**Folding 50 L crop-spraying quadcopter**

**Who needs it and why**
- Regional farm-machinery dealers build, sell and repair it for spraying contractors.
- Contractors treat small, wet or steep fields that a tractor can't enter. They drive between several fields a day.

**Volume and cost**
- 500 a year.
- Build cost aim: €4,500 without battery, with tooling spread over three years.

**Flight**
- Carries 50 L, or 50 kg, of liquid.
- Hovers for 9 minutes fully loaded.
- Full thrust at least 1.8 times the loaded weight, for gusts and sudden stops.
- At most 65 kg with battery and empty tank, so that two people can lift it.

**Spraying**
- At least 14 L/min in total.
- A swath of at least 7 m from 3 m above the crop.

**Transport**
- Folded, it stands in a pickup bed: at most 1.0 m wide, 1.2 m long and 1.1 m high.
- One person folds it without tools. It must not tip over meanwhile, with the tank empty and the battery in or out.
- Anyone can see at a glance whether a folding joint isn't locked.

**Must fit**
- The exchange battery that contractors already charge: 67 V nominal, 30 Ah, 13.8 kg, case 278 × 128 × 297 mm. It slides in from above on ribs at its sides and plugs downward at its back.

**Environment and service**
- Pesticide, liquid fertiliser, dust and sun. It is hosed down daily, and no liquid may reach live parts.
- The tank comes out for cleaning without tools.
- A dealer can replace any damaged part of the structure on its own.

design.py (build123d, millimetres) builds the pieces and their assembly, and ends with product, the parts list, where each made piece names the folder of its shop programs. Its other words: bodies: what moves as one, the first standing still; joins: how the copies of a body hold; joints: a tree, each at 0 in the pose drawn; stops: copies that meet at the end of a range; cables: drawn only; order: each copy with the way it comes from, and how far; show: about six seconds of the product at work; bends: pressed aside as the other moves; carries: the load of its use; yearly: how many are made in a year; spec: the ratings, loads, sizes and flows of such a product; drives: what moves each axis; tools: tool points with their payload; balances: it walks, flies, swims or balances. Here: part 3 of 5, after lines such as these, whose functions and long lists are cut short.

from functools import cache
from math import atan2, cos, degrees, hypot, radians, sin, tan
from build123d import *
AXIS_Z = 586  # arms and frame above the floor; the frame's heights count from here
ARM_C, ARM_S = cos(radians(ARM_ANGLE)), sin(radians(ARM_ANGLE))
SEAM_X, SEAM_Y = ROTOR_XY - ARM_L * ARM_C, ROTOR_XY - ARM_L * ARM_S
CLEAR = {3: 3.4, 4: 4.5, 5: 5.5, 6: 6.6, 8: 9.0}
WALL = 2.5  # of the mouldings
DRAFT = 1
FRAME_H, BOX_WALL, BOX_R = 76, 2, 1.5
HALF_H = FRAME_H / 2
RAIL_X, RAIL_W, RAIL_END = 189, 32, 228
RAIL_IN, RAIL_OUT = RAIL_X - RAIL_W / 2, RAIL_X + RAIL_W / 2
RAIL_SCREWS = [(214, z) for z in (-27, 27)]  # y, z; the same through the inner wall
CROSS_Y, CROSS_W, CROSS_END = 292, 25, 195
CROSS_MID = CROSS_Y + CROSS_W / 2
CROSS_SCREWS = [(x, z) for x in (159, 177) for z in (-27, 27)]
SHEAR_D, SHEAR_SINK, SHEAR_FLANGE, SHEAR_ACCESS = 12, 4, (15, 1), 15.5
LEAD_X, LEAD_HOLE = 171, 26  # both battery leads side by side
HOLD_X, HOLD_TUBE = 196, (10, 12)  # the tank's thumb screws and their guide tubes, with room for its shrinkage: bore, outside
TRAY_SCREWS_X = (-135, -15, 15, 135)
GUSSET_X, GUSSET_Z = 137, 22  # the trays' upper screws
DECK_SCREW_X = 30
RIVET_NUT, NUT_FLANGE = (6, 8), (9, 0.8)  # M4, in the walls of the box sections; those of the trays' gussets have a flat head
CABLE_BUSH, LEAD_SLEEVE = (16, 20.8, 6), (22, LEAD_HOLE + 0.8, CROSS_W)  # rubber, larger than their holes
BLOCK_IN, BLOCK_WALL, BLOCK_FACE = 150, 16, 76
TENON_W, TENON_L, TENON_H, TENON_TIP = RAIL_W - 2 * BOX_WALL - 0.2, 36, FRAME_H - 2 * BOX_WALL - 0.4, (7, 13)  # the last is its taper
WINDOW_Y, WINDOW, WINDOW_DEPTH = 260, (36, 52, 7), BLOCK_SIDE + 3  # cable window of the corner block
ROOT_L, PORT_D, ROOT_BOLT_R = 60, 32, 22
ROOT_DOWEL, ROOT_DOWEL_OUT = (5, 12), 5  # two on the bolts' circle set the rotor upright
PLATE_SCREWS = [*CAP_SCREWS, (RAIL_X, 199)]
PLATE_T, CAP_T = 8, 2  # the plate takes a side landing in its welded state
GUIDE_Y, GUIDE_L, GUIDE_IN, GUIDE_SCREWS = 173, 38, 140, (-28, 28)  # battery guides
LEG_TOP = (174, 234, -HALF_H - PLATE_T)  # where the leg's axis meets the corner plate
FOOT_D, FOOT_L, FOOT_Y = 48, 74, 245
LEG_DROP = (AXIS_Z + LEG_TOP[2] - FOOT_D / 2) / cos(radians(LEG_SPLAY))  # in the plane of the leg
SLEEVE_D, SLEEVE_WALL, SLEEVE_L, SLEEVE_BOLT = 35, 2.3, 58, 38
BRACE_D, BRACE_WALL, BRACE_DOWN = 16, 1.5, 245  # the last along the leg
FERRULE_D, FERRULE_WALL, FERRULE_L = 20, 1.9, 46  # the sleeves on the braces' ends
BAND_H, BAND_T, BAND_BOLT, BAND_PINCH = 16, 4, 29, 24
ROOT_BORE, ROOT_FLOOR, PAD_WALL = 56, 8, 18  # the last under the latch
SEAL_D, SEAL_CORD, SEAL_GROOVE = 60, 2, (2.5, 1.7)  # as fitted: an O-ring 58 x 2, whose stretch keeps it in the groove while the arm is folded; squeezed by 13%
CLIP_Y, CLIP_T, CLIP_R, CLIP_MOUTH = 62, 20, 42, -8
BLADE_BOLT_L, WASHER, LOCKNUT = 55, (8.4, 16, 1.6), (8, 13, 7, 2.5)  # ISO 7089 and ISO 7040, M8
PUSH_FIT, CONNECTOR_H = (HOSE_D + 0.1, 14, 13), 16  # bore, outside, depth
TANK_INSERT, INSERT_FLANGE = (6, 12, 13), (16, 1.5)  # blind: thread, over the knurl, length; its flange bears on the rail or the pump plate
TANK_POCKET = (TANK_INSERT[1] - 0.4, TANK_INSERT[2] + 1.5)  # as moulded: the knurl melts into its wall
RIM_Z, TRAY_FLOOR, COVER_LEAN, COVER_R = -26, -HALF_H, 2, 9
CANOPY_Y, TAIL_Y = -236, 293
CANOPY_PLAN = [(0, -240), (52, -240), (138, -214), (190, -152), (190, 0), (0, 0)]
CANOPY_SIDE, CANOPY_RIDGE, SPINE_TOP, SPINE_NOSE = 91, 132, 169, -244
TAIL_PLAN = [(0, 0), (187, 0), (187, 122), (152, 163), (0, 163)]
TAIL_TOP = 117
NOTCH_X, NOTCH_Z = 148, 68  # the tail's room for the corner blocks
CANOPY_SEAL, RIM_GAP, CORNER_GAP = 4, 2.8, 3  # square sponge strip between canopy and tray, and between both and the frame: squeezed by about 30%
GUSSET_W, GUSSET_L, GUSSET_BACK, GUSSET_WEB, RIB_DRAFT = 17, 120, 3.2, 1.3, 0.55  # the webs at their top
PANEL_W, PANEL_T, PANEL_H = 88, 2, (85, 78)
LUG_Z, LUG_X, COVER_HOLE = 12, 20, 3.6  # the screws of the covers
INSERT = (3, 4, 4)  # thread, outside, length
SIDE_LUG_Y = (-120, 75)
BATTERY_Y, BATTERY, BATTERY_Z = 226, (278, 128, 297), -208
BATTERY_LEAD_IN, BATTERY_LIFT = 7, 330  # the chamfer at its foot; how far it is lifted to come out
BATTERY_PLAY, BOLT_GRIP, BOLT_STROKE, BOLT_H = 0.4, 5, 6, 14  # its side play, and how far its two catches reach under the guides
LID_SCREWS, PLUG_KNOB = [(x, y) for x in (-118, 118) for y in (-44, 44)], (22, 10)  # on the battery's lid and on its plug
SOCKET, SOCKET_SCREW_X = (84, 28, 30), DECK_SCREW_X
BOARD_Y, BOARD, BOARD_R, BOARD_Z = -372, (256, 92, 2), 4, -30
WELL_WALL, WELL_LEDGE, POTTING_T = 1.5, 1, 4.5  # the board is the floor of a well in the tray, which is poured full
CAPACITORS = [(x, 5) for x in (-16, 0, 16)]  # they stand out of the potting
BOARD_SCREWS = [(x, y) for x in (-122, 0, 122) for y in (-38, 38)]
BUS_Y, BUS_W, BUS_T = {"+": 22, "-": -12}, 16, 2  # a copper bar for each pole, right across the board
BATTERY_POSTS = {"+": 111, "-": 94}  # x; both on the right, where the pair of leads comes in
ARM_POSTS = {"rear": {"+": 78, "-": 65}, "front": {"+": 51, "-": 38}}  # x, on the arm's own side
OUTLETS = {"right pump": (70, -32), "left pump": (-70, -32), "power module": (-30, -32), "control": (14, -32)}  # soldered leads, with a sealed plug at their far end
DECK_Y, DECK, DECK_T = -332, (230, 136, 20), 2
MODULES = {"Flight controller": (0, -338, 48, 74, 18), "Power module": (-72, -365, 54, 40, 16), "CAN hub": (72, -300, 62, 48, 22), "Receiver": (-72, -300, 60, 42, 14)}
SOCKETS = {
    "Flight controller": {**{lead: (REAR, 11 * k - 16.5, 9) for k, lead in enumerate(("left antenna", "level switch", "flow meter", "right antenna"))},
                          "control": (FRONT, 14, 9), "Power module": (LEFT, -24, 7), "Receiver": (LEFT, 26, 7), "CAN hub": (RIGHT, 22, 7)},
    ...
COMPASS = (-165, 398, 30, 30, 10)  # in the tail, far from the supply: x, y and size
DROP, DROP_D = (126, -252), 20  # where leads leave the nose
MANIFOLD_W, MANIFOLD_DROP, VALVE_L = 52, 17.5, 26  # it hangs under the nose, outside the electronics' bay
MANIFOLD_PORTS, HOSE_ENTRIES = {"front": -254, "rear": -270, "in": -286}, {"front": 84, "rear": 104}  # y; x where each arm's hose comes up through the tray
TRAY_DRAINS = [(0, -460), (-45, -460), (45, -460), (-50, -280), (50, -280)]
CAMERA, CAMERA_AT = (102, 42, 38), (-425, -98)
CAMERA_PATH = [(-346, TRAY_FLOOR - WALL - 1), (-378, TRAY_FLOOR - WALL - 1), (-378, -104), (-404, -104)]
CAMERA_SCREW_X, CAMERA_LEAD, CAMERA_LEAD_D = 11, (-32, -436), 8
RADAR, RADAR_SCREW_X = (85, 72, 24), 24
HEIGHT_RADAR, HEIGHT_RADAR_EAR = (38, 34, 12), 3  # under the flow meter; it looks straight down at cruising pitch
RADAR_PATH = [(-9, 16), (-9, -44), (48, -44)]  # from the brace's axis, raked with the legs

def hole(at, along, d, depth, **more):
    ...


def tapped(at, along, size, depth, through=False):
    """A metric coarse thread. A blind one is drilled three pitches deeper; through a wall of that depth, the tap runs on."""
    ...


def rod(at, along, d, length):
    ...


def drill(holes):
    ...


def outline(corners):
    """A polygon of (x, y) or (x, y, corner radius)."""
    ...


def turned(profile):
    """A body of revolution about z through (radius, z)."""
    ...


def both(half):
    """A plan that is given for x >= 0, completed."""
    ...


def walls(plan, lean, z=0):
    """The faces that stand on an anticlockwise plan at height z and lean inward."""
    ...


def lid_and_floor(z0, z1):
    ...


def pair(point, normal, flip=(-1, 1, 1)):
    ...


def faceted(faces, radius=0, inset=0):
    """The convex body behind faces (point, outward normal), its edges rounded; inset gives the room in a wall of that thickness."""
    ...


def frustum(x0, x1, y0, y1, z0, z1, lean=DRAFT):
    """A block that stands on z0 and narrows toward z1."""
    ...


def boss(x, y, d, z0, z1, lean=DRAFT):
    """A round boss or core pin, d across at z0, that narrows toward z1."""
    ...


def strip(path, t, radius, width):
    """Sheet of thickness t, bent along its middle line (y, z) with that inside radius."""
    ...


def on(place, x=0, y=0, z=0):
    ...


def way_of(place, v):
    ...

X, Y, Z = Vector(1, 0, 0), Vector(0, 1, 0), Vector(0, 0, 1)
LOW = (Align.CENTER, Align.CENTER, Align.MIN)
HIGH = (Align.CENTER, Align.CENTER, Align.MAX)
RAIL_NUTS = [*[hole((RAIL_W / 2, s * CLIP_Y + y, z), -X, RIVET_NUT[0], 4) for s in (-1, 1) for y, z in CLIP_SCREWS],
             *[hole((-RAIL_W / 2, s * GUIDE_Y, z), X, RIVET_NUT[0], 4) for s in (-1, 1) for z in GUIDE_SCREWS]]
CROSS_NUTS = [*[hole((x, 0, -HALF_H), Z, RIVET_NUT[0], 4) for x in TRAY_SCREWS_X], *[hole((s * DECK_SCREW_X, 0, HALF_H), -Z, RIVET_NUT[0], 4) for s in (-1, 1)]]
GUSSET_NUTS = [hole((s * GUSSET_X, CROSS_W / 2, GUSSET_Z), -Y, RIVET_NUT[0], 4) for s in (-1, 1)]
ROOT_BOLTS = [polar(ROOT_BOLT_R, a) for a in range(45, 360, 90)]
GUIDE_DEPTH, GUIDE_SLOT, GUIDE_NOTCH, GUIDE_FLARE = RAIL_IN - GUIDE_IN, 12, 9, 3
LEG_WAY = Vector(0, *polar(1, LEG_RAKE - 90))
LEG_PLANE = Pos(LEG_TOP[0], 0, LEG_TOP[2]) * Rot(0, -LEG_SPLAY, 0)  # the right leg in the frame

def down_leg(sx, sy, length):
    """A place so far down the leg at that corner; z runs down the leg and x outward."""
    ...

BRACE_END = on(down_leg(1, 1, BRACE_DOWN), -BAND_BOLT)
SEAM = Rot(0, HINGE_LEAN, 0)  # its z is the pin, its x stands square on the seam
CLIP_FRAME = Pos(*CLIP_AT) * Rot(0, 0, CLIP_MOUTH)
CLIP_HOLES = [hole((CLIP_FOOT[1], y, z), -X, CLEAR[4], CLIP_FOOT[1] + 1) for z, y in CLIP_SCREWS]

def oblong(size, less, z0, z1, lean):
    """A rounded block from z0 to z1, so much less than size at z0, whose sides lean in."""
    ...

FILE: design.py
# ================================================================ covers and their trays
@cache
def canopy_body(inset=0):
    roof = pair((187, 0, CANOPY_SIDE), (CANOPY_RIDGE - CANOPY_SIDE, 0, 121)) + pair((187, -158, CANOPY_SIDE), (0.14, -0.51, 0.85))
    skirt = walls(both([*CANOPY_PLAN[1:-2], (CANOPY_PLAN[-2][0], 60)]), COVER_LEAN)
    spine = walls(both([(54, SPINE_NOSE), (68, -120), (68, 50)]), COVER_LEAN) + lid_and_floor(-30, SPINE_TOP) + pair((42, 0, SPINE_TOP), (1, 0, 0.75))
    spine += [((0, -128, SPINE_TOP), (0, -0.63, 1)), ((0, -231, 106), (0, -1, 0.58)), *pair((42, -128, SPINE_TOP), (1, -0.5, 0.8))]
    with BuildPart() as p:
        add([faceted(skirt + roof + lid_and_floor(-40, 200), COVER_R, inset), faceted(spine, COVER_R - 2, inset)])
        split(bisect_by=Plane((0, -inset, 0), z_dir=(0, -1, -0.02)))
        split(bisect_by=Plane.XY)
    return p.part


def front_face(y, way):
    """The leaning middle of a cover's end wall: x across, y up it, z outward."""
    return Location(Plane((0, y, 0), x_dir=(-way, 0, 0), z_dir=(0, way, tan(radians(COVER_LEAN)))))


def side_face(x, y, way):
    return Location(Plane((way * x, y, 0), x_dir=(0, way, 0), z_dir=(way, 0, tan(radians(COVER_LEAN)))))


NOSE_FACE, TAIL_FACE = front_face(SPINE_NOSE, -1), front_face(TAIL_PLAN[-1][1], 1)
NOSE_FIXINGS = [*[NOSE_FACE * Pos(s * LUG_X, LUG_Z) for s in (-1, 1)], *[side_face(CANOPY_PLAN[3][0], SIDE_LUG_Y[0], s) * Pos(0, LUG_Z) for s in (-1, 1)]]
TAIL_FIXINGS = [*[TAIL_FACE * Pos(s * LUG_X, LUG_Z) for s in (-1, 1)], *[side_face(TAIL_PLAN[1][0], SIDE_LUG_Y[1], s) * Pos(0, LUG_Z) for s in (-1, 1)]]
REAR_EYE, REAR_EYE_D = 44, 16
CANOPY_HOLES = [hole(f.position, way_of(f, -Z), COVER_HOLE, 4) for f in NOSE_FIXINGS]
TAIL_HOLES = [*[hole(f.position, way_of(f, -Z), COVER_HOLE, 4) for f in TAIL_FIXINGS], hole(on(TAIL_FACE, 0, REAR_EYE), way_of(TAIL_FACE, -Z), REAR_EYE_D + 0.5, 4)]
NOSE_ROOT = -CROSS_Y - CROSS_W - CANOPY_Y  # the cross member's face


def corner_rooms(gap, y, z0, z1):
    """Room for both front corners of the frame, from y to the rear."""
    return [frustum(*sorted((s * (BLOCK_IN - gap), s * 220)), y - gap, 20, z0, z1, RIB_DRAFT) for s in (-1, 1)]


def make_canopy(holes=CANOPY_HOLES):
    with BuildPart() as p:
        add(canopy_body())
        add(canopy_body(WALL), mode=Mode.SUBTRACT)
        add(corner_rooms(CORNER_GAP + 0.3, NOSE_ROOT, -1, HALF_H + CAP_T + CORNER_GAP - RIM_Z), mode=Mode.SUBTRACT)
        drill(holes)
    return p.part


def make_canopy_seal():
    """Stuck on the tray's rim and round both corners of the frame, as one closed line; the canopy comes down on it."""
    rim, inside = [body.faces().sort_by(Axis.Z)[0] for body in (canopy_body(), canopy_body(CANOPY_SEAL))]
    t, side, cap = CANOPY_SEAL, CANOPY_PLAN[-2][0], HALF_H + CAP_T - RIM_Z
    floor = TRAY_Z - WALL
    runs = [((BLOCK_IN - t, BLOCK_IN), (NOSE_ROOT + CROSS_W - 3, 1), (floor, TRAY_Z)),  # along the corner plate
            ((BLOCK_IN - t, BLOCK_IN), (-5, 1), (floor, cap + t)),  # up the block
            ((BLOCK_IN - t, side - 1), (-5, 1), (cap, cap + t)), ((side - 6, side - 1), (NOSE_ROOT - t, 1), (cap, cap + t)),  # over the cap
            ((side - 5, side), (NOSE_ROOT - t, NOSE_ROOT), (TRAY_Z, cap + t))]  # down the cross member
    with BuildPart() as p:
        extrude(Pos(0, 0, -RIM_GAP) * (rim - inside), t, dir=Z)
        add(corner_rooms(1, NOSE_ROOT, -5, 5) + [cover_lug(f) for f in NOSE_FIXINGS], mode=Mode.SUBTRACT)
        add([frustum(*sorted(s * x for x in xs), *ys, *zs, 0) for xs, ys, zs in runs for s in (-1, 1)])
    return p.part


@cache
def tail_body(inset=0):
    faces = walls(both([(TAIL_PLAN[1][0], -40), *TAIL_PLAN[2:]]), COVER_LEAN) + lid_and_floor(-30, TAIL_TOP) + [((0, 102, TAIL_TOP), (0, 0.32, 1)), *pair((163, 0, TAIL_TOP), (1, 0, 1.1))]
    with BuildPart() as p:
        add(faceted(faces, COVER_R + 3, inset))
        split(bisect_by=Plane((0, inset, 0), z_dir=(0, 1, -0.02)))
        split(bisect_by=Plane.XY)
    return p.part


TAIL_NOTCH = CROSS_Y + CROSS_W + 2 - TAIL_Y


def make_tail_cover(holes=TAIL_HOLES):
    with BuildPart() as p:
        add(tail_body())
        add(tail_body(WALL), mode=Mode.SUBTRACT)
        add([frustum(-220, 220, -20, TAIL_NOTCH + 1, -1, NOTCH_Z), frustum(-SOCKET[0] / 2 - 5, SOCKET[0] / 2 + 5, -20, 41, -1, TAIL_TOP + 5)], mode=Mode.SUBTRACT)
        drill(holes)
    return p.part


def panel(height, eye):
    with BuildPart() as p:
        with BuildSketch():
            add(outline(both([(PANEL_W / 2, 0, 2), (PANEL_W / 2, height, 12)])))
            with Locations((-LUG_X, LUG_Z), (LUG_X, LUG_Z)):
                Circle(COVER_HOLE / 2, mode=Mode.SUBTRACT)
            if eye:
                with Locations((0, REAR_EYE)):
                    Circle(REAR_EYE_D / 2 + 0.25, mode=Mode.SUBTRACT)
        extrude(amount=PANEL_T)
    return p.part


def make_nose_panel():
    return panel(PANEL_H[0], False)


def make_tail_panel():
    return panel(PANEL_H[1], True)


TRAY_LEAN, LUG_W, LUG_T = 2, 18, 4.2
TRAY_Z = TRAY_FLOOR - RIM_Z  # the floor's top, under the rim


def tray_body(plans, inset=0, rim=0):
    with BuildPart() as p:
        add([faceted(walls(both(plan), -TRAY_LEAN) + lid_and_floor(TRAY_Z - WALL, 40), 5, inset) for plan in plans])
        split(bisect_by=Plane.XY.offset(rim), keep=Keep.BOTTOM)
    return p.part


def gussets(place):
    """Two channels stand on the floor against the cross member, whose face is at the place's origin. Their screws, 60 mm over the floor's, take the tray's moment."""
    screw_z, lean = GUSSET_Z - RIM_Z, tan(radians(RIB_DRAFT))
    top, back = screw_z + 8, NUT_FLANGE[1]
    channel = GUSSET_W / 2 - (top - TRAY_Z) * lean - GUSSET_WEB
    body = faceted([((0, back, screw_z), (0, -1, lean)), *pair((GUSSET_W / 2, 0, TRAY_Z), (1, 0, lean)), ((0, GUSSET_L, TRAY_Z), (0, 1, 0.1)),
                    ((0, 12, top), (0, top - TRAY_Z - 4, GUSSET_L - 12)), *lid_and_floor(TRAY_Z - 0.5, top)])
    body -= frustum(-channel, channel, back + GUSSET_BACK - 8 * lean, GUSSET_L + 5, top, TRAY_Z - 1, RIB_DRAFT)
    return [place * Pos(s * GUSSET_X, 0) * body for s in (-1, 1)]


def gusset_holes(place):
    return [hole(on(place, s * GUSSET_X, NUT_FLANGE[1] + GUSSET_BACK, GUSSET_Z - RIM_Z), way_of(place, -Y), CLEAR[4], GUSSET_BACK + 1) for s in (-1, 1)]


def lug_place(fixing):
    return Location(Plane((fixing.position.X, fixing.position.Y, 0), x_dir=way_of(fixing, X), z_dir=Z))


def lug_recess(fixing, top=0):
    """The tray's wall steps in under each lug, so that the two make no lump."""
    return lug_place(fixing) * frustum(1.5 - LUG_W / 2, LUG_W / 2 - 1.5, -5, WALL, top, TRAY_Z - 5, -0.6)


def cover_lug(fixing):
    """Stands on the tray's floor and bears against the inside of the cover."""
    out = LUG_Z * tan(radians(COVER_LEAN)) - WALL / cos(radians(COVER_LEAN))
    faces = [((0, -out, 0), (0, -1, tan(radians(COVER_LEAN)))), ((0, WALL + LUG_T, 0), (0, 1, 0.012)), *pair((LUG_W / 2, 0, 0), (1, 0, 0.02)), *lid_and_floor(TRAY_Z - 0.5, LUG_Z + 7)]
    return lug_place(fixing) * faceted(faces)


def lug_holes(fixings):
    return [hole(on(f, z=-WALL), way_of(f, -Z), INSERT[1], 7) for f in fixings]


NOSE_PLANS, NOSE_GUSSETS = [CANOPY_PLAN[1:], [(54, SPINE_NOSE), (68, -120)]], Pos(0, NOSE_ROOT) * Rot(0, 0, 180)
NOSE_SCREWS = [(x, -CROSS_MID - CANOPY_Y) for x in TRAY_SCREWS_X]

CAMERA_FOOT = [(s * CAMERA_SCREW_X, -358 - CANOPY_Y) for s in (-1, 1)]
BOARD_BOSSES = [(x, BOARD_Y + y - CANOPY_Y) for x, y in BOARD_SCREWS]
MANIFOLD_Y = MANIFOLD_PORTS["rear"]
MANIFOLD_SCREWS = [(0, MANIFOLD_Y + s * 16 - CANOPY_Y) for s in (-1, 1)]
GROMMETS = [(s * x, y) for s in (-1, 1) for x, y in (DROP, *[(x, MANIFOLD_PORTS[end]) for end, x in HOSE_ENTRIES.items()])]
NOSE_HOLES, NOSE_RIBS = lug_holes(NOSE_FIXINGS) + gusset_holes(NOSE_GUSSETS), (-75, -20, 20, 75)
WELL, WELL_AT, WELL_FLOOR = (BOARD[0] / 2, BOARD[1] / 2, BOARD_R), Pos(0, BOARD_Y - CANOPY_Y), BOARD_Z - RIM_Z
WELL_TOP = WELL_FLOOR + BOARD[2] + POTTING_T + 0.5


def nose_hollows():
    """What the mould forms from below: the recesses, which leave the seal its seat, and the blind holes of the camera's screws."""
    return [*[lug_recess(f, -RIM_GAP - 2) for f in NOSE_FIXINGS], *[boss(x, y, 3, TRAY_Z - 4, TRAY_Z + 5.7, 0.6) for x, y in CAMERA_FOOT]]


def make_nose_tray(holes=NOSE_HOLES):
    well_front = BOARD_Y - WELL[1] - CANOPY_Y
    with BuildPart() as p:
        add(tray_body(NOSE_PLANS, 0, -RIM_GAP))
        add(tray_body(NOSE_PLANS, WALL), mode=Mode.SUBTRACT)
        add([cover_lug(f) for f in NOSE_FIXINGS] + gussets(NOSE_GUSSETS))
        add(WELL_AT * oblong(WELL, -WELL_WALL - 0.5, TRAY_Z - 0.5, WELL_TOP, RIB_DRAFT))
        add([WELL_AT * oblong(WELL, less, top, floor, RIB_DRAFT) for less, top, floor in ((-0.4, WELL_TOP, WELL_FLOOR), (WELL_LEDGE, WELL_FLOOR, TRAY_Z))], mode=Mode.SUBTRACT)
        for y0, y1, top in ((SPINE_NOSE, well_front - 1, -RIM_GAP - 1), (well_front, well_front + BOARD[1], WELL_FLOOR - 2)):  # ribs
            add([frustum(x - 0.9, x + 0.9, y0, y1, TRAY_Z - 0.5, top, RIB_DRAFT) & tray_body(NOSE_PLANS, 1) for x in NOSE_RIBS])
        add([boss(x, y, 7, TRAY_Z - 0.5, WELL_FLOOR) for x, y in BOARD_BOSSES])
        add([boss(x, y, 8, TRAY_Z - 0.5, WELL_FLOOR - 0.8) for x, y in CAMERA_FOOT])
        add([*corner_rooms(CORNER_GAP, NOSE_ROOT, 2, TRAY_Z), *corner_rooms(CORNER_GAP, NOSE_ROOT + CROSS_W, TRAY_Z + 1, TRAY_Z - 5), *nose_hollows()], mode=Mode.SUBTRACT)
        add([boss(x, y, 2.4, WELL_FLOOR + 0.1, TRAY_Z, 0.6) for x, y in BOARD_BOSSES], mode=Mode.SUBTRACT)
        openings = [*[(*at, CLEAR[4]) for at in NOSE_SCREWS + MANIFOLD_SCREWS], *[(x, y - CANOPY_Y, DROP_D) for x, y in GROMMETS]]
        openings += [(x, y - CANOPY_Y, d) for x, y, d in [(*CAMERA_LEAD, CAMERA_LEAD_D), *[(*at, 3) for at in TRAY_DRAINS]]]
        add([boss(x, y, d + 0.1, TRAY_Z + 1, TRAY_Z - 4) for x, y, d in openings], mode=Mode.SUBTRACT)
        drill(holes)
    return p.part


TAIL_SCREWS = [(x, CROSS_MID - TAIL_Y) for x in TRAY_SCREWS_X]
TAIL_PLANS, TAIL_GUSSETS = [[(TAIL_PLAN[1][0], -30), *TAIL_PLAN[2:]]], Pos(0, CROSS_Y + CROSS_W - TAIL_Y)
TAIL_TRAY_HOLES = lug_holes(TAIL_FIXINGS) + gusset_holes(TAIL_GUSSETS)


def make_tail_tray(holes=TAIL_TRAY_HOLES):
    with BuildPart() as p:
        add(tray_body(TAIL_PLANS))
        add(tray_body(TAIL_PLANS, WALL), mode=Mode.SUBTRACT)
        add([cover_lug(f) for f in TAIL_FIXINGS] + gussets(TAIL_GUSSETS))
        add([lug_recess(f) for f in TAIL_FIXINGS], mode=Mode.SUBTRACT)
        add([frustum(x - 0.9, x + 0.9, TAIL_NOTCH + 2, 150, TRAY_Z - 0.5, TRAY_Z + 6) for x in (-50, 0, 50)])  # ribs
        add(frustum(GUSSET_W / 2 - GUSSET_X - 1, GUSSET_X - GUSSET_W / 2 + 1, 114, 116.2, TRAY_Z - 0.5, TRAY_Z + 16, RIB_DRAFT))  # from gusset to gusset
        add([frustum(*sorted((s * NOTCH_X, s * 220)), -60, TAIL_NOTCH, 2, TRAY_Z - 5) for s in (-1, 1)], mode=Mode.SUBTRACT)
        add(frustum(-220, 220, -60, 1, 2, TRAY_Z - 5), mode=Mode.SUBTRACT)
        add([boss(x, y, CLEAR[4] + 0.1, TRAY_Z + 1, TRAY_Z - 4) for x, y in TAIL_SCREWS], mode=Mode.SUBTRACT)
        drill(holes)
    return p.part


# ================================================================ battery and electronics
BATTERY_TOP = BATTERY_Z + BATTERY[2]
SOCKET_Y = CROSS_Y + 4 + SOCKET[1] / 2
SOCKET_TOP = HALF_H + SOCKET[2]
# x, y, diameter and length of the socket's pins: two guides meet first, then the poles, and last the interlock that switches the battery on
SOCKET_PINS = [(-36, 6, 6, 32), (36, 6, 6, 32), (-12, 0, 8, 26), (12, 0, 8, 26), (0, 7, 3, 14)]
PLUG_H = 41
RIB_X, RIB_Y = GUIDE_IN + GUIDE_NOTCH - BATTERY_PLAY, GUIDE_Y - BATTERY_Y
BOLT_TOP, BOLT_TIP, BOLT_HEEL = 2 - HALF_H, GUIDE_IN + GUIDE_NOTCH + BOLT_GRIP, 120


def make_battery_catch():
    """The guide pushes it in by its ramp, and the handle draws it in. Its spring and link aren't drawn"""
    foot = BOLT_TOP - BOLT_H
    with BuildPart() as p:
        with BuildSketch(Plane.XZ):
            add(outline([(BOLT_HEEL, foot), (BOLT_TIP - BOLT_STROKE, foot), (BOLT_TIP, BOLT_TOP - 3), (BOLT_TIP, BOLT_TOP), (BOLT_HEEL, BOLT_TOP)]))
        extrude(amount=GUIDE_SLOT / 2 - 2, both=True)
        with Locations((BOLT_HEEL + 2, 0, foot)):
            Box(4, GUIDE_SLOT, BOLT_H, align=LOW)
    return p.part


def make_battery():
    """Ribbed case with a handle; it hangs on two lugs, catches under the guides and plugs downward at its back, where its contacts lie deep in their wells."""
    w, l, h = BATTERY
    rib_y, rib_x, root = RIB_Y, RIB_X, BOLT_TOP - BOLT_H - 4

    def edge(out):
        return HALF_H - 2 - (RAIL_IN - rib_x - out) * tan(radians(DRAFT))

    with BuildPart() as p:
        with BuildSketch(Plane.XY.offset(BATTERY_Z)):
            RectangleRounded(w, l, 5)
            with Locations(*[(x, s * l / 2) for s in (-1, 1) for x in (-93, -34, 0, 34, 93)]):
                Rectangle(8, 5, mode=Mode.SUBTRACT)
        extrude(amount=h)
        add(faceted([face for s in (-1, 1) for face in (((s * (w / 2 - BATTERY_LEAD_IN), 0, BATTERY_Z), (2 * s, 0, -1)), ((0, s * (l / 2 - BATTERY_LEAD_IN), BATTERY_Z), (0, 2 * s, -1)))]), mode=Mode.INTERSECT)
        add([boss(x, y, 20, BATTERY_Z, BATTERY_Z - 4, 20) for x in (-110, 110) for y in (-42, 42)])  # feet
        add(oblong((w / 2 + 1, l / 2 + 1, 14), 0, BATTERY_TOP, BATTERY_TOP + 26, 18))
        add([frustum(-95, 95, *ys, BATTERY_TOP + 27, BATTERY_TOP + 6, 10) for ys in ((-44, -13), (13, 44))], mode=Mode.SUBTRACT)
        with Locations((0, 0, BATTERY_TOP + 6)):
            Box(150, 40, 10, align=LOW, mode=Mode.SUBTRACT)
        with BuildSketch(Plane.XZ.offset(-rib_y)):
            add(outline(both([(rib_x, root), (rib_x, edge(0)), (rib_x + 12, edge(12)), (rib_x + 12, HALF_H + 6), (w / 2 - 1, HALF_H + 26)])))
        extrude(amount=GUIDE_SLOT / 2, both=True)
        for s in (-1, 1):  # the ribs' noses
            add(faceted([*[((0, rib_y + k * GUIDE_SLOT / 2, root), (0, 4 * k, -1)) for k in (-1, 1)], ((s * rib_x, 0, root), (3 * s, 0, -1)),
                         ((s * (w / 2 - 1), 0, 0), (-s, 0, 0)), *lid_and_floor(root - 20, root)]))
        for x0, x1, width in ((BOLT_HEEL, BOLT_TIP, GUIDE_SLOT - 4), (BOLT_HEEL - BOLT_STROKE, BOLT_HEEL + 4, GUIDE_SLOT)):  # the catches' ways
            with Locations(*[(s * (x0 + x1) / 2, rib_y, BOLT_TOP - BOLT_H / 2) for s in (-1, 1)]):
                Box(x1 - x0, width + 0.2, BOLT_H + 0.2, mode=Mode.SUBTRACT)
        add([rod((x, y, BATTERY_TOP + 26), -Z, 10, 4) for x, y in LID_SCREWS], mode=Mode.SUBTRACT)
        add([Pos(x, y, BATTERY_TOP + 22) * screw("ISO7380", 4, 6) for x, y in LID_SCREWS])
        add(boss(0, SOCKET_Y - BATTERY_Y, PLUG_KNOB[0], SOCKET_TOP + PLUG_H, SOCKET_TOP + PLUG_H + PLUG_KNOB[1], 20))
        with Locations((0, (l / 2 - 6 + SOCKET_Y + SOCKET[1] / 2 + 3 - BATTERY_Y) / 2, SOCKET_TOP)):
            Box(SOCKET[0], SOCKET_Y + SOCKET[1] / 2 + 9 - BATTERY_Y - l / 2, PLUG_H, align=LOW)
        for x, y, d, length in SOCKET_PINS:
            at = (x, SOCKET_Y + y - BATTERY_Y)
            add([rod((*at, SOCKET_TOP), Z, d + 0.2, length + 2), boss(*at, d + 3, SOCKET_TOP, SOCKET_TOP + 2.5, 30)], mode=Mode.SUBTRACT)
    return p.part


def make_battery_socket():
    """Its pins are dead without the battery, and float by 1.5 mm; the battery's back rests on its body."""
    with BuildPart() as p:
        with BuildSketch():
            RectangleRounded(*SOCKET[:2], 4)
        extrude(amount=SOCKET[2])
        add([Pos(x, y, SOCKET[2]) * turned([(0, 0), (d / 2, 0), (d / 2, length - d / 2), (d / 6, length), (0, length)]) for x, y, d, length in SOCKET_PINS])
        for s in (-1, 1):
            at = (s * SOCKET_SCREW_X, CROSS_MID - SOCKET_Y, SOCKET[2])
            drill([hole(at, -Z, 8, SOCKET[2] - 6), hole(at, -Z, CLEAR[4], SOCKET[2] + 1)])
    return p.part


BOARD_HOLE, TERMINAL_H = 3.2, 13
POST_SIZES = {"Terminal": (12, 6.4, 10), "Battery terminal": (BUS_W, 8.4, 13)}  # width, hole, lug
LEAD_D, BOOT_WALL = {"Terminal": 6.5, "Battery terminal": 10}, 1.2  # 8 AWG and 4 AWG
# What each pair of posts serves, the piece, and the posts' x by pole; the board's nets and the harness are both taken from here
POSTS = {"battery": ("Battery terminal", BATTERY_POSTS)}
POSTS |= {f"{end} {side}": ("Terminal", {pole: sx * x for pole, x in xs.items()}) for side, sx in (("right", 1), ("left", -1)) for end, xs in ARM_POSTS.items()}


def post_holes(pole):
    return [(xs[pole], POST_SIZES[piece][1]) for piece, xs in POSTS.values()]


def make_distribution_board():
    with BuildPart() as p:
        with BuildSketch():
            RectangleRounded(*BOARD[:2], BOARD_R)
            with Locations(*BOARD_SCREWS):
                Circle(BOARD_HOLE / 2, mode=Mode.SUBTRACT)
        extrude(amount=BOARD[2])
        drill([hole((x, y, 0), Z, d, BOARD[2] + 1) for pole, y in BUS_Y.items() for x, d in post_holes(pole)])
    return p.part


def bus_ends(pole):
    xs = [x for x, d in post_holes(pole)]
    return min(xs) - BUS_W / 2 - 2, max(xs) + BUS_W / 2 + 2


def make_busbar(pole="+"):
    """Soldered flat on the board under the posts: 600 A warm it by 2 K a second."""
    x0, x1 = bus_ends(pole)
    with BuildPart() as p:
        with BuildSketch():
            with Locations(((x0 + x1) / 2, 0)):
                RectangleRounded(x1 - x0, BUS_W, 3)
        extrude(amount=BUS_T)
        drill([hole((x, 0, 0), Z, d, BUS_T + 1) for x, d in post_holes(pole)])
    return p.part


def make_busbar_minus():
    return make_busbar("-")


def terminal(piece):
    """Solder post with its screw and the cable's lug."""
    w, pin, lug = POST_SIZES[piece]
    with BuildPart() as p:
        Box(w, w, 8, align=LOW)
        add([rod((0, 0, 0), -Z, pin - 0.1, BUS_T + BOARD[2] + 1), rod((0, 0, 8), Z, w, 2), rod((0, 0, 10), Z, 0.75 * w, 5)])
        with Locations((0, 7, 8)):
            Box(lug - 1, 10, 2, align=LOW)
        add(rod((0, 9, TERMINAL_H), Y, lug, 12))
    return p.part


def boot(piece):
    """Silicone: it grips the post and the lead, and its foot stands on the potting."""
    (w, pin, lug), t, foot = POST_SIZES[piece], BOOT_WALL, POTTING_T - BUS_T

    def hood(grow, z0):
        return [frustum(-w / 2 - grow, w / 2 + grow, -w / 2 - grow, w / 2 + grow, z0, 15 + grow, 0), frustum(0.5 - lug / 2 - grow, lug / 2 - 0.5 + grow, 0, 12 + grow, 8 - grow, TERMINAL_H, 0),
                rod((0, 6 - grow, TERMINAL_H), Y, lug + 2 * grow, 15 + 3 * grow)]

    with BuildPart() as p:
        add(hood(t, foot))
        add([*hood(0, 0), rod((0, 20, TERMINAL_H), Y, LEAD_D[piece], 10)], mode=Mode.SUBTRACT)
    return p.part


def make_potting():
    """Clear silicone over board, bars and fuses, which a knife opens for a repair; z from the board's top. The small parts' hollows aren't drawn"""
    with BuildPart() as p:
        add(oblong(WELL, -0.33, 0, POTTING_T, -RIB_DRAFT))
        add([Pos(0, y) * make_busbar(pole) for pole, y in BUS_Y.items()], mode=Mode.SUBTRACT)
        for piece, xs in POSTS.values():
            w, pin, lug = POST_SIZES[piece]
            with Locations(*[(x, BUS_Y[pole], BUS_T) for pole, x in xs.items()]):
                Box(w, w, POTTING_T, align=LOW, mode=Mode.SUBTRACT)
                Cylinder(pin / 2, BUS_T, align=HIGH, mode=Mode.SUBTRACT)
        add([rod((*at, 0), Z, 5.6, 2.5) for at in BOARD_SCREWS], mode=Mode.SUBTRACT)
        add([rod((*at, 0), Z, d, POTTING_T) for d, places in ((12.6, CAPACITORS), (4, OUTLETS.values())) for at in places], mode=Mode.SUBTRACT)
    return p.part


def make_deck():
    with BuildPart() as p:
        with BuildSketch():
            RectangleRounded(*DECK)
            with Locations(*[(s * DECK_SCREW_X, -CROSS_MID - DECK_Y) for s in (-1, 1)]):
                Circle(CLEAR[4] / 2, mode=Mode.SUBTRACT)
            with Locations((70, -31)):
                RectangleRounded(70, 54, 12, mode=Mode.SUBTRACT)
            for name, (x, y, w, l, h) in MODULES.items():  # each module is taped on the rim of a window
                with Locations((x, y - DECK_Y - 10 * (x == 0))):
                    RectangleRounded(w - 20, l - 20 - 20 * (x == 0), 5, mode=Mode.SUBTRACT)
        extrude(amount=DECK_T)
    return p.part


def socket_place(name, lead):
    """On the module's face; z looks outward."""
    (fx, fy), along, high = SOCKETS[name][lead]
    w, l = MODULES[name][2:4]
    return Location(Plane((fx * w / 2 if fx else along, fy * l / 2 if fy else along, high), x_dir=Z, z_dir=(fx, fy, 0)))


def module(name):
    """A sealed unit with a keyed socket for each of its leads."""
    w, l, h = MODULES[name][2:]
    with BuildPart() as p:
        with BuildSketch():
            RectangleRounded(w, l, 3)
        extrude(amount=h)
        chamfer(p.edges().group_by(Axis.Z)[-1], 1.5)
        with Locations(*[socket_place(name, lead) for lead in SOCKETS[name]]):
            Box(6, 8, 2, mode=Mode.SUBTRACT)
    return p.part


def make_compass():
    with BuildPart() as p:
        with BuildSketch():
            RectangleRounded(*COMPASS[2:4], 4)
        extrude(amount=COMPASS[4])
        chamfer(p.edges().group_by(Axis.Z)[-1], 1)
    return p.part


MANIFOLD_HOLES = [tapped((x, y + CANOPY_Y - MANIFOLD_Y, 0), -Z, 4, 8) | {"depth": 8} for x, y in MANIFOLD_SCREWS]


def make_manifold():
    """Two push-fit tees in one block, one for each side; it hangs under z = 0."""
    bore, outside, depth = PUSH_FIT
    ports = [y - MANIFOLD_Y for y in MANIFOLD_PORTS.values()]
    with BuildPart() as p:
        Box(12, 44, MANIFOLD_DROP, align=HIGH)
        with Locations((0, 0, -MANIFOLD_DROP)):
            Box(32, 48, outside + 2)
        add([rod((-MANIFOLD_W / 2, y, -MANIFOLD_DROP), X, outside, MANIFOLD_W) for y in ports])
        drill([*[hole((s * MANIFOLD_W / 2, y, -MANIFOLD_DROP), X * -s, bore, 19) for s in (-1, 1) for y in ports], *MANIFOLD_HOLES])
        add([rod((s * 10, min(ports), -MANIFOLD_DROP), Y, 7, max(ports) - min(ports)) for s in (-1, 1)], mode=Mode.SUBTRACT)
    return p.part


def make_check_valve():
    """Stays shut under the tank's head of 0.04 bar, so that nothing siphons out through the idle pumps."""
    with BuildPart() as p:
        add(turned([(3, -15), (3.7, -15), (4.05, -14), (4.05, 0), (6, 0), (6, VALVE_L), (4.05, VALVE_L), (4.05, VALVE_L - 12), (3, VALVE_L - 12)]))
    return p.part


def make_antenna():
    """Its lead leaves through the middle of the stud, and is plugged in once the antenna is screwed home."""
    with BuildPart() as p:
        add(turned([(0, -12), (3, -12), (3, 0), (17, 0), (17, 9), (12.5, 14), (12, 69), (10, 71), (0, 71)]))
    return p.part


def make_whip():
    with BuildPart() as p:
        add(turned([(0, -5), (3, -5), (3, 0), (6, 0), (6, 16), (4.5, 20), (3.5, 102), (2, 104), (0, 104)]))
    return p.part


CAMERA_LUG_Y = -393
CAMERA_HOLES = [tapped((s * CAMERA_SCREW_X, CAMERA_LUG_Y - CAMERA_AT[0], CAMERA_PATH[-1][1] + 1 - CAMERA_AT[1]), Z, 3, 7) for s in (-1, 1)]
LENSES = (-34, 0, 34)


def make_camera():
    with BuildPart() as p:
        with BuildSketch(Plane.XZ):
            SlotOverall(*CAMERA[:2])
        extrude(amount=CAMERA[2] / 2, both=True)
        chamfer(p.edges().filter_by(Plane.XZ), 4)
        with Locations((0, CAMERA[2] / 2 + 8, CAMERA_HOLES[0]["at"][2])):
            Box(34, 20, 11, align=LOW)
        drill([*[hole((x, -CAMERA[2] / 2, 0), Y, 18, 2) for x in LENSES], *CAMERA_HOLES])
    return p.part


def make_lens():
    with BuildPart() as p:
        add(turned([(0, 0), (8.95, 0), (8.95, 2.2), (6, 3), (0, 3)]))
    return p.part


CAMERA_BRACKET_W, BRACKET_T, BRACKET_R = 40, 2, 5
CAMERA_WINDOW_AT, CAMERA_WINDOW = (0, CAMERA_PATH[1][0], -73), (20, 38, 6)  # it leaves two arms
CAMERA_BRACKET_HOLES = [*[hole((x, y + CANOPY_Y, CAMERA_PATH[0][1] + 1), -Z, 3.8, 3) for x, y in CAMERA_FOOT], *[hole((x, CAMERA_LUG_Y, CAMERA_PATH[-1][1] + 1), -Z, CLEAR[3], 3) for x, y in CAMERA_FOOT]]


def make_camera_bracket():
    with BuildPart() as p:
        add(strip(CAMERA_PATH, BRACKET_T, BRACKET_R, CAMERA_BRACKET_W))
        with BuildSketch(Plane(CAMERA_WINDOW_AT, x_dir=X, z_dir=-Y)):
            RectangleRounded(*CAMERA_WINDOW)
        extrude(amount=BRACKET_T, both=True, mode=Mode.SUBTRACT)
        drill(CAMERA_BRACKET_HOLES)
    return p.part


def make_rear_camera():
    """Its threaded barrel passes through panel and cover; z outward from the panel's face."""
    with BuildPart() as p:
        with BuildSketch():
            RectangleRounded(38, 38, 4)
        extrude(amount=3)
        add(rod((0, 0, 0), -Z, REAR_EYE_D, 26))
        drill([hole((0, 0, 3), -Z, 12, 1)])
    return p.part


METER_AT = (30, RADAR_PATH[1][1] + BRACKET_T / 2)
RADAR_BRACKET_W = 70
RADAR_BRACKET_HOLES = [*[hole((s * RADAR_SCREW_X, -BRACE_D / 2, 0), -Y, CLEAR[4], 3) for s in (-1, 1)], *[hole((s * RADAR_SCREW_X, *METER_AT), -Z, CLEAR[3], 3) for s in (-1, 1)]]


def make_radar_bracket():
    with BuildPart() as p:
        add(strip(RADAR_PATH, BRACKET_T, BRACKET_R, RADAR_BRACKET_W))
        drill(RADAR_BRACKET_HOLES)
    return p.part


RADAR_BACK = -BRACE_D / 2 - BRACKET_T
RADAR_HOLES = [tapped((s * RADAR_SCREW_X, RADAR_BACK, 0), -Y, 4, 9) for s in (-1, 1)]


def make_radar():
    with BuildPart() as p:
        with BuildSketch(Plane.XZ.offset(-RADAR_BACK)):
            with Locations((0, -15)):
                RectangleRounded(RADAR[0] - 18, RADAR[1] - 14, 5)
        extrude(amount=RADAR[2] - 4)
        with BuildSketch(Plane.XZ.offset(RADAR[2] - 4 - RADAR_BACK)):
            with Locations((0, -15)):
                RectangleRounded(*RADAR[:2], 6)
        extrude(amount=14, taper=8)
        drill(RADAR_HOLES)
    return p.part


METER_HOLES = [tapped((s * RADAR_SCREW_X, 0, 0), Z, 3, 6) | {"depth": 6} for s in (-1, 1)]


METER_PORT_Z, METER_INLET, METER_OUT = 14, (20, 22), 44


def make_flow_meter():
    """Two turbines: each takes its pump's hose in a push-fit socket behind, and sends it out through one at its side."""
    bore, outside, depth = PUSH_FIT
    x, y = METER_INLET
    with BuildPart() as p:
        with BuildSketch():
            RectangleRounded(68, 26, 8)
        extrude(amount=24)
        add([rod((-METER_OUT, 0, METER_PORT_Z), X, outside, 2 * METER_OUT), *[rod((s * x, 0, METER_PORT_Z), Y, outside, y) for s in (-1, 1)]])
        drill([hole(at, along, bore, depth) for s in (-1, 1) for at, along in (((s * METER_OUT, 0, METER_PORT_Z), X * -s), ((s * x, y, METER_PORT_Z), -Y))])
        drill(METER_HOLES)
    return p.part


def make_height_radar():
    """Hangs under z = 0 by the flow meter's two screws, and looks down."""
    with BuildPart() as p:
        with BuildSketch():
            RectangleRounded(*HEIGHT_RADAR[:2], 5)
        extrude(amount=-HEIGHT_RADAR[2], taper=5)
        with BuildSketch():
            SlotCenterToCenter(2 * RADAR_SCREW_X, 12)
        extrude(amount=-HEIGHT_RADAR_EAR)
        drill([hole(h["at"], -Z, CLEAR[3], HEIGHT_RADAR_EAR + 1) for h in METER_HOLES])
    return p.part


# ================================================================ standard parts
def screw(kind, d, length):
    """ISO 4762 cap screw, ISO 7380 button screw, or pan-head tapping screw."""
    with BuildPart() as p:
        if kind == "ISO4762":
            head, high = {3: 5.5, 4: 7, 5: 8.5, 6: 10, 8: 13}[d] / 2, d
            top = [(head, 0), (head, 0.9 * high), (0.9 * head, high)]
        else:
            head, high = ({3: 5.7, 4: 7.6, 5: 9.5, 6: 10.5, 8: 14}[d] / 2, 0.55 * d) if kind == "ISO7380" else (0.95 * d, 0.83 * d)
            top = [(head, 0), (head, 0.15 * high), (0.85 * head, 0.5 * high), (0.45 * head, high)]
        tip = (0.1 * d, 0.8 * d) if kind == "TAPPING" else (0.39 * d, 0.11 * d)
        add(turned([(0, -length), (tip[0], -length), (d / 2, tip[1] - length), (d / 2, 0), *top, (0, high)]))
        with BuildSketch(Plane.XY.offset(high)):
            RegularPolygon(d * (0.4 if kind == "ISO4762" else 0.3), 6, major_radius=False)
        extrude(amount=-0.55 * high, mode=Mode.SUBTRACT)
    return p.part


def nut(d, flats, high, collar=0):
    with BuildPart() as p:
        with BuildSketch():
            RegularPolygon(flats / 2, 6, major_radius=False)
        extrude(amount=high)
        if collar:
            add(rod((0, 0, high), Z, 0.9 * flats, collar))
        drill([hole((0, 0, 0), Z, d, high + collar + 1)])
    return p.part


def make_rivet_nut():
    d, length = RIVET_NUT
    return turned([(2, -length), (d / 2, -length), (d / 2, 0), (2, 0)])


def make_flanged_rivet_nut():
    (d, length), (flange, t) = RIVET_NUT, NUT_FLANGE
    return turned([(2, -length), (d / 2, -length), (d / 2, 0), (flange / 2, 0), (flange / 2, t), (2, t)])


def make_insert():
    bore, d, length = INSERT
    return turned([(bore / 2, -length), (d / 2, -length), (d / 2, 0), (bore / 2, 0)])


def grommet(bore, d, length):
    return turned([(bore / 2, -length), (d / 2 - 0.7, -length), (d / 2, 1 - length), (d / 2, 0), (d / 2 + 1.5, 0), (d / 2 + 1.5, 1), (bore / 2, 1)])


def sealing_grommet(d, leads):
    """For a hole of diameter d in the tray, with z outward. Its membrane grips each lead (diameter, x, y, slant)."""
    with BuildPart() as p:
        add(grommet(d - 4, d + 0.8, CABLE_BUSH[2]))
        add(rod((0, 0, 1 - WALL), -Z, d - 3, 2))
        add([Pos(x, y, -WALL) * Rot(0, slant, 0) * rod((0, 0, -4), Z, lead, 8) for lead, x, y, slant in leads], mode=Mode.SUBTRACT)
    return p.part


def spring_pin(bore, d, length):
    """As driven in, with its slot closed"""
    return turned([(bore / 2, -length), (0.45 * d, -length), (d / 2, 0.15 * d - length), (d / 2, 0), (bore / 2, 0)])


def set_screw(d, length):
    with BuildPart() as p:
        add(turned([(0, -length), (0.38 * d, -length), (d / 2, 0.12 * d - length), (d / 2, 0), (0, 0)]))
        with BuildSketch():
            RegularPolygon(d / 4, 6, major_radius=False)
        extrude(amount=-0.4 * d, mode=Mode.SUBTRACT)
    return p.part


INSERT_THREAD, THUMB_SCREW = 11, (6, 85, 20, 6)  # depth; thread, length, head and its height


def make_tank_insert():
    """Melted in with a hot tip until its flange is flush, so that the screw clamps metal on metal. The knurl's crests, which lie 0.2 in the plastic, aren't drawn"""
    (bore, d, length), r, (flange, t) = TANK_INSERT, TANK_POCKET[0] / 2, INSERT_FLANGE
    groove = [(r, 6), (r - 1, 6), (r - 1, 8), (r, 8)]
    return turned([(bore / 2, 0), (flange / 2, 0), (flange / 2, t), (r, t), *groove, (r, length, 0.5), (0, length), (0, INSERT_THREAD), (bore / 2, INSERT_THREAD)])


def make_thumb_screw():
    d, length, head, high = THUMB_SCREW
    return turned([(0, -length), (d / 2 - 1, -length), (d / 2, 1 - length), (d / 2, 0), (head / 2, 0), (head / 2, high - 1), (head / 2 - 1, high), (0, high)])


def dowel(d, length):
    return turned([(0, 0), (0.4 * d, 0), (d / 2, 0.1 * d), (d / 2, length - 0.1 * d), (0.4 * d, length), (0, length)])


# ================================================================ where every copy stands
FRAME = Pos(0, 0, AXIS_Z)
OVER = Rot(180, 0, 0)
CORNERS = {"front right": (1, -1), "front left": (-1, -1), "rear right": (1, 1), "rear left": (-1, 1)}
FLIPS = {(1, 1): Location(), (1, -1): OVER, (-1, 1): Rot(0, 180, 0), (-1, -1): Rot(0, 0, 180)}
PLACES, COPIES, SCREWS = {}, {}, {}
BODIES, JOINS, JOINTS, STOPS, DRIVES, BENDS = {"frame": []}, [], [], [], [], []


def xyz(v):
    return [round(c, 4) for c in Vector(v)]


def put(piece, place, body="frame"):
    """Notes a copy of the piece and gives its name."""
    PLACES.setdefault(piece, []).append(place)
    name = f"{piece}-{len(PLACES[piece])}"
    COPIES[name] = place
    BODIES.setdefault(body, []).append(name)
    return name


def facing(place, at, along):
    """The place of a screw that bears at this point and points along."""
    return place * Location(Plane(at, z_dir=-Vector(along)))


def step(copies, way=None, travel=60, **more):
    copies = [copies] if isinstance(copies, str) else list(copies)
    return {"put": copies} if way is None else {"put": copies, "from": xyz(way), "travel": travel, **more}


def fit(piece, places, travel=30, body="frame", sign=1):
    """Puts copies on, each along its own z; gives a step for each direction."""
    ways = {}
    for place in places:
        ways.setdefault(tuple(xyz(way_of(place, Z * sign))), []).append(put(piece, place, body))
    return [step(copies, way, travel) for way, copies in ways.items()]


def screws(kind, d, length, places, body="frame", room=5):
    """Every screw that goes into metal and has no locknut takes medium thread locker."""
    size = f"{d}x{length}" if kind == "TAPPING" else f"M{d}x{length}"
    name = {"ISO4762": "Cap screw ", "ISO7380": "Button screw ", "TAPPING": "Tapping screw "}[kind] + size
    SCREWS[name] = (kind, d, length, f"{kind} {size}")
    return fit(name, places, length + room, body)


def pressed(piece, host, places, how="press", body="frame", travel=12, sign=1):
    steps = fit(piece, places, travel, body, sign)
    JOINS.extend([copy, host, how] for s in steps for copy in s["put"])
    return steps


def inserts(host, fixings):
    return pressed("Insert", host, [COPIES[host] * f * Pos(0, 0, -WALL) for f in fixings])  # melted in with a hot tip


def rivet_nuts(host, holes, piece="Rivet nut"):
    return pressed(piece, host, [facing(COPIES[host], h["at"], h["along"]) for h in holes], "crimp")  # set with a puller; the bulge isn't drawn


def bushed(places):
    """A shear bush at each place on a wall, and its screw."""
    return fit("Shear bush", places, 35) + screws("ISO7380", 6, 16, [place * Pos(0, 0, SHEAR_FLANGE[1]) for place in places])


def locknuts(places, body="frame"):
    return fit("Washer M8", places, 20, body) + fit("Locknut M8", [place * Pos(0, 0, WASHER[2]) for place in places], 20, body)


def group(name, steps, way, travel):
    return [{"group": name, "steps": steps}, step("@" + name, way, travel)]


def hinge(name, parent, child, place, axis=Z, **more):
    JOINTS.append({"name": name, "type": "hinge", "on": parent, "moves": child, "at": xyz(place.position), "axis": xyz(way_of(place, axis)), **more})


def arm_place(sx, sy):
    return FRAME * Pos(sx * SEAM_X, sy * SEAM_Y) * Rot(0, 0, degrees(atan2(sy * ARM_S, sx * ARM_C)))


def hinge_place(sx, sy):
    """The rear hinges are the front ones turned over."""
    return arm_place(sx, sy) * (OVER if sy > 0 else Location())


# ---------------------------------------------------------------- frame, clips and landing gear
ORDER, BLOCKS, ROOTS, LINERS = [], {}, {}, {}
for sx in (1, -1):
    side = FRAME * Rot(0, 0, 90 - 90 * sx)
    rail = put("Side rail", side * Pos(RAIL_X, 0))
    steps = [step(rail), *rivet_nuts(rail, RAIL_NUTS)]
    for sy in (-1, 1):
        BLOCKS[sx, sy] = put("Corner block", FRAME * FLIPS[sx, sy])
        steps += [step(BLOCKS[sx, sy], Y * sy, TENON_L + 10)]
    steps += bushed([facing(side, (RAIL_X + wall * RAIL_W / 2, s * y, z), X * -wall) for wall in (-1, 1) for s in (-1, 1) for y, z in RAIL_SCREWS])
    steps += pressed("Guide tube", rail, [side * Pos(HOLD_X, 0, -HALF_H)], "glue", travel=FRAME_H + 5)
    steps += pressed("Window plug", BLOCKS[sx, 1], [FRAME * Location(Plane((sx * BLOCK_IN, WINDOW_Y, 0), x_dir=Y, z_dir=X * -sx))])
    guide = FRAME * Location(Plane((sx * RAIL_IN, GUIDE_Y, 0), x_dir=Y * -sx, z_dir=X * -sx))
    steps += fit("Battery guide", [guide]) + screws("ISO4762", 4, 12, [guide * Pos(0, y, 4) for y in GUIDE_SCREWS])
    for sy in (-1, 1):
        clip = FRAME * (OVER if sy > 0 else Location()) * Location(Plane((sx * RAIL_OUT, CLIP_Y, 0), x_dir=X * sx, z_dir=Y * -sx))
        holder, LINERS[sx, sy] = put("Arm clip", clip), put("Clip liner", clip * CLIP_FRAME)
        JOINS.append([LINERS[sx, sy], holder, "glue"])
        steps += [step(holder, X * sx), step(LINERS[sx, sy], way_of(clip * CLIP_FRAME, X))]
        steps += screws("ISO4762", 4, 12, [facing(clip, h["at"], h["along"]) for h in CLIP_HOLES])
    ORDER += steps if sx > 0 else group("left side", steps, -X, 100)
    if sx > 0:
        CROSSES = {sy: FRAME * Rot(0, 0, 90 - 90 * sy) * Pos(0, CROSS_MID) for sy in (-1, 1)}
        for sy, cross in CROSSES.items():
            member = put("Cross member", cross)
            ORDER += [step(member, Y * sy), *rivet_nuts(member, CROSS_NUTS), *rivet_nuts(member, GUSSET_NUTS, "Flanged rivet nut")]
            if sy > 0:
                ORDER += pressed("Lead sleeve", member, [facing(cross, (s * LEAD_X, CROSS_W / 2, 0), -Y) for s in (-1, 1)])
            ORDER += bushed([facing(FRAME, (x, sy * (CROSS_Y + BOX_WALL), z), Y * -sy) for x, z in CROSS_SCREWS])
ORDER += bushed([facing(FRAME, (-x, sy * (CROSS_Y + BOX_WALL), z), Y * -sy) for sy in (-1, 1) for x, z in CROSS_SCREWS])

for sx, sy in CORNERS.values():
    place = hinge_place(sx, sy)
    plug = put("Tube plug", FRAME * Location(Plane((sx * CROSS_END, sy * CROSS_MID, 0), x_dir=Y, z_dir=X * sx)))
    JOINS.append([plug, f"Cross member-{1 + (sy > 0)}", "press"])
    ROOTS[sx, sy] = put("Hinge root" if sx > 0 else "Hinge root left", place)
    ORDER += pressed("Root dowel", BLOCKS[sx, sy], [facing(place, (ROOT_DOWEL_OUT - ROOT_DOWEL[1] - ROOT_L, s * ROOT_BOLT_R, 0), -X) for s in (-1, 1)])
    ORDER += [step(plug, X * sx, 10), step(ROOTS[sx, sy], way_of(place, X))]
    ORDER += screws("ISO4762", 6, 20, [facing(place, (ROOT_FLOOR - ROOT_L, y, z), -X) for y, z in ROOT_BOLTS])
    ORDER += fit("Hinge seal", [place * SEAM * Rot(0, 90, 0) * Pos(0, 0, SEAL_CORD / 2 - SEAL_GROOVE[1])], 20)
    JOINS.append([f"Hinge seal-{len(ROOTS)}", ROOTS[sx, sy], "press"])  # stretched into its groove

for sx in (1, -1):
    plane = FRAME * Rot(0, 0, 90 - 90 * sx) * LEG_PLANE
    leg = put("Leg", plane)
    steps = [step(leg)]
    for end in (-1, 1):
        sy = sx * end
        foot = put("Foot", plane * Pos(0, end * FOOT_Y, -LEG_DROP) * Rot(90, 0, 0))
        collar = FRAME * down_leg(sx, sy, BRACE_DOWN) * (OVER if sx * sy > 0 else Location())
        band = put("Brace clamp", collar)
        seat = plane * Location(Plane((0, end * LEG_TOP[1], 0), x_dir=X, z_dir=(0, end * LEG_WAY.Y, LEG_WAY.Z)))
        sleeve = put("Leg sleeve" if end < 0 else "Leg sleeve mirrored", seat)
        plate = put("Corner plate", FRAME * Pos(0, 0, -HALF_H - PLATE_T / 2) * FLIPS[sx, sy])
        JOINS += [[foot, leg, "glue"], [band, leg, "clamp"], [sleeve, plate, "weld"]]  # TIG fillet
        steps += [{"put": [foot], "along": leg}, step(band, way_of(seat, -Z), BRACE_DOWN + 20)]
        steps += screws("ISO7380", 4, 16, [facing(collar, (BAND_T + 1, BAND_PINCH, 0), -X)]) + fit("Locknut M4", [facing(collar, (-BAND_T - 1, BAND_PINCH, 0), X)], 12)
        steps += group(f"leg socket {sx} {sy}", [step(plate), step(sleeve, -Z, 20)], way_of(seat, -Z), SLEEVE_L + 10)
        steps += screws("ISO7380", 5, 45, [facing(seat, (SLEEVE_D / 2, 0, SLEEVE_BOLT), -X)])
        steps += fit("Locknut M5", [facing(seat, (-SLEEVE_D / 2, 0, SLEEVE_BOLT), X)], 15)
    ORDER += group(f"leg {sx}", steps, -Z, 60)
    ORDER += screws("ISO7380", 6, 20, [facing(FRAME, (sx * x, sy * y, -HALF_H - PLATE_T), Z) for sy in (-1, 1) for x, y in PLATE_SCREWS])

BRACES = {}
for sy in (-1, 1):
    across = way_of(down_leg(1, sy, 0), Y)
    BRACES[sy] = FRAME * Location(Plane((0, sy * BRACE_END.Y, BRACE_END.Z), x_dir=X, z_dir=X.cross(across * -1)))
    brace, ferrules = put("Brace", BRACES[sy]), {s: put("Brace sleeve", BRACES[sy] * Rot(0, 0, 90 - 90 * s)) for s in (-1, 1)}
    JOINS += [[ferrule, brace, "glue"] for ferrule in ferrules.values()]
    ORDER += group(f"brace {sy}", [step(brace), *[step(ferrule, X * s) for s, ferrule in ferrules.items()]], way_of(BRACES[sy], -Z), 40)
    ORDER += screws("ISO7380", 5, 35, [facing(BRACES[sy], (s * BRACE_END.X, sy * (FERRULE_D / 2 + BAND_T), 0), Y * -sy) for s in (-1, 1)])
    ORDER += fit("Locknut M5", [facing(BRACES[sy], (s * BRACE_END.X, -sy * (FERRULE_D / 2 + BAND_T), 0), Y * sy) for s in (-1, 1)], 15)

METER = BRACES[-1] * Pos(0, *METER_AT)
UNDER_METER = METER * Pos(0, 0, -BRACKET_T)
ORDER += group("radar", [
    step(put("Radar bracket", BRACES[-1])), *fit("Flow meter", [METER]), *fit("Height radar", [UNDER_METER], sign=-1),
    *screws("ISO7380", 3, 10, [facing(UNDER_METER, (h["at"][0], 0, -HEIGHT_RADAR_EAR), Z) for h in METER_HOLES])], way_of(BRACES[-1], -Y - Z * 0.01), 80)
ORDER += [step(put("Radar", BRACES[-1]), way_of(BRACES[-1], -Y))]
ORDER += screws("ISO7380", 4, 25, [facing(BRACES[-1], (s * RADAR_SCREW_X, BRACE_D / 2, 0), -Y) for s in (-1, 1)])

# ---------------------------------------------------------------- nose and tail, still open
NOSE, TAIL = FRAME * Pos(0, CANOPY_Y, RIM_Z), FRAME * Pos(0, TAIL_Y, RIM_Z)
PCB = FRAME * Pos(0, BOARD_Y, BOARD_Z)
board = put("Distribution board", PCB)
bars = {pole: put(piece, PCB * Pos(0, BUS_Y[pole], BOARD[2])) for pole, piece in (("+", "Busbar"), ("-", "Busbar minus"))}
posts = {put(piece, PCB * Pos(x, BUS_Y[pole], BOARD[2] + BUS_T)): bars[pole] for piece, xs in POSTS.values() for pole, x in xs.items()}
boots = [put(post.split("-")[0] + " boot", COPIES[post]) for post in posts]
potting = put("Potting", PCB * Pos(0, 0, BOARD[2]))
JOINS += [*[[post, bar, "solder"] for post, bar in posts.items()], *[[bar, board, "solder"] for bar in bars.values()], [potting, board, "glue"]]
UNDER_TRAY = FRAME * Pos(0, 0, TRAY_FLOOR - WALL)
camera_place = FRAME * Pos(0, *CAMERA_AT)
camera = put("Camera", camera_place)
lenses = [put("Camera lens", facing(camera_place, (x, 2 - CAMERA[2] / 2, 0), Y)) for x in LENSES]
JOINS += [[lens, camera, "glue"] for lens in lenses]
MANIFOLD, PORT_Z = FRAME * Pos(0, MANIFOLD_Y, TRAY_FLOOR - WALL), TRAY_FLOOR - WALL - MANIFOLD_DROP
valves = [facing(FRAME, (s * MANIFOLD_W / 2, MANIFOLD_PORTS[end], PORT_Z), X * -s) for s in (-1, 1) for end in HOSE_ENTRIES]
ORDER += group("nose", [
    step(put("Nose tray", NOSE)), *inserts("Nose tray-1", NOSE_FIXINGS),
    *pressed("Lead grommet", "Nose tray-1", [UNDER_TRAY * Pos(s * DROP[0], DROP[1]) * Rot(0, 180, 0) for s in (-1, 1)]),
    *pressed("Hose grommet", "Nose tray-1", [UNDER_TRAY * Pos(s * x, MANIFOLD_PORTS[end]) * Rot(0, 180, 90 - 90 * s) for s in (-1, 1) for end, x in HOSE_ENTRIES.items()]),
    *pressed("Camera grommet", "Nose tray-1", [UNDER_TRAY * Pos(*CAMERA_LEAD) * OVER]),
    *group("board", [step(board), step(bars.values(), Z, 10), step([*posts, *boots], Z, 10)], Z, 60),
    *screws("TAPPING", 2.9, 9.5, [PCB * Pos(x, y, BOARD[2]) for x, y in BOARD_SCREWS]),
    {"put": [potting], "in_place": "poured"},
    *group("manifold", [step(put("Manifold", MANIFOLD)), *pressed("Check valve", "Manifold-1", valves)], -Z, 30),  # push-fit collets hold the valves
    *screws("ISO7380", 4, 8, [NOSE * Pos(x, y, TRAY_Z) for x, y in MANIFOLD_SCREWS]),
    step(put("Camera bracket", FRAME), -Z),
    *screws("TAPPING", 3.5, 9.5, [facing(NOSE, (x, y, TRAY_Z - WALL - BRACKET_T), Z) for x, y in CAMERA_FOOT]),
    *group("camera", [step(camera), step(lenses, -Y, 10)], -Y, 60),
    *screws("ISO7380", 3, 8, [facing(FRAME, (x, CAMERA_LUG_Y, CAMERA_PATH[-1][1] - BRACKET_T / 2), Z) for x, y in CAMERA_FOOT]),
], -Z, 90)
ORDER += group("tail tray", [step(put("Tail tray", TAIL)), *inserts("Tail tray-1", TAIL_FIXINGS), *fit("Compass", [FRAME * Pos(*COMPASS[:2], TRAY_FLOOR)])], -Z, 90)
ORDER += screws("ISO7380", 4, 10, [facing(FRAME, (x, sy * CROSS_MID, TRAY_FLOOR - WALL), Z) for sy in (-1, 1) for x in TRAY_SCREWS_X], room=90)
ORDER += screws("ISO7380", 4, 12, [facing(tray, h["at"], h["along"]) for tray, place in ((NOSE, NOSE_GUSSETS), (TAIL, TAIL_GUSSETS)) for h in gusset_holes(place)])
ORDER += fit("Battery socket", [FRAME * Pos(0, SOCKET_Y, HALF_H)])
ORDER += screws("ISO4762", 4, 12, [FRAME * Pos(s * SOCKET_SCREW_X, CROSS_MID, HALF_H + 6) for s in (-1, 1)])
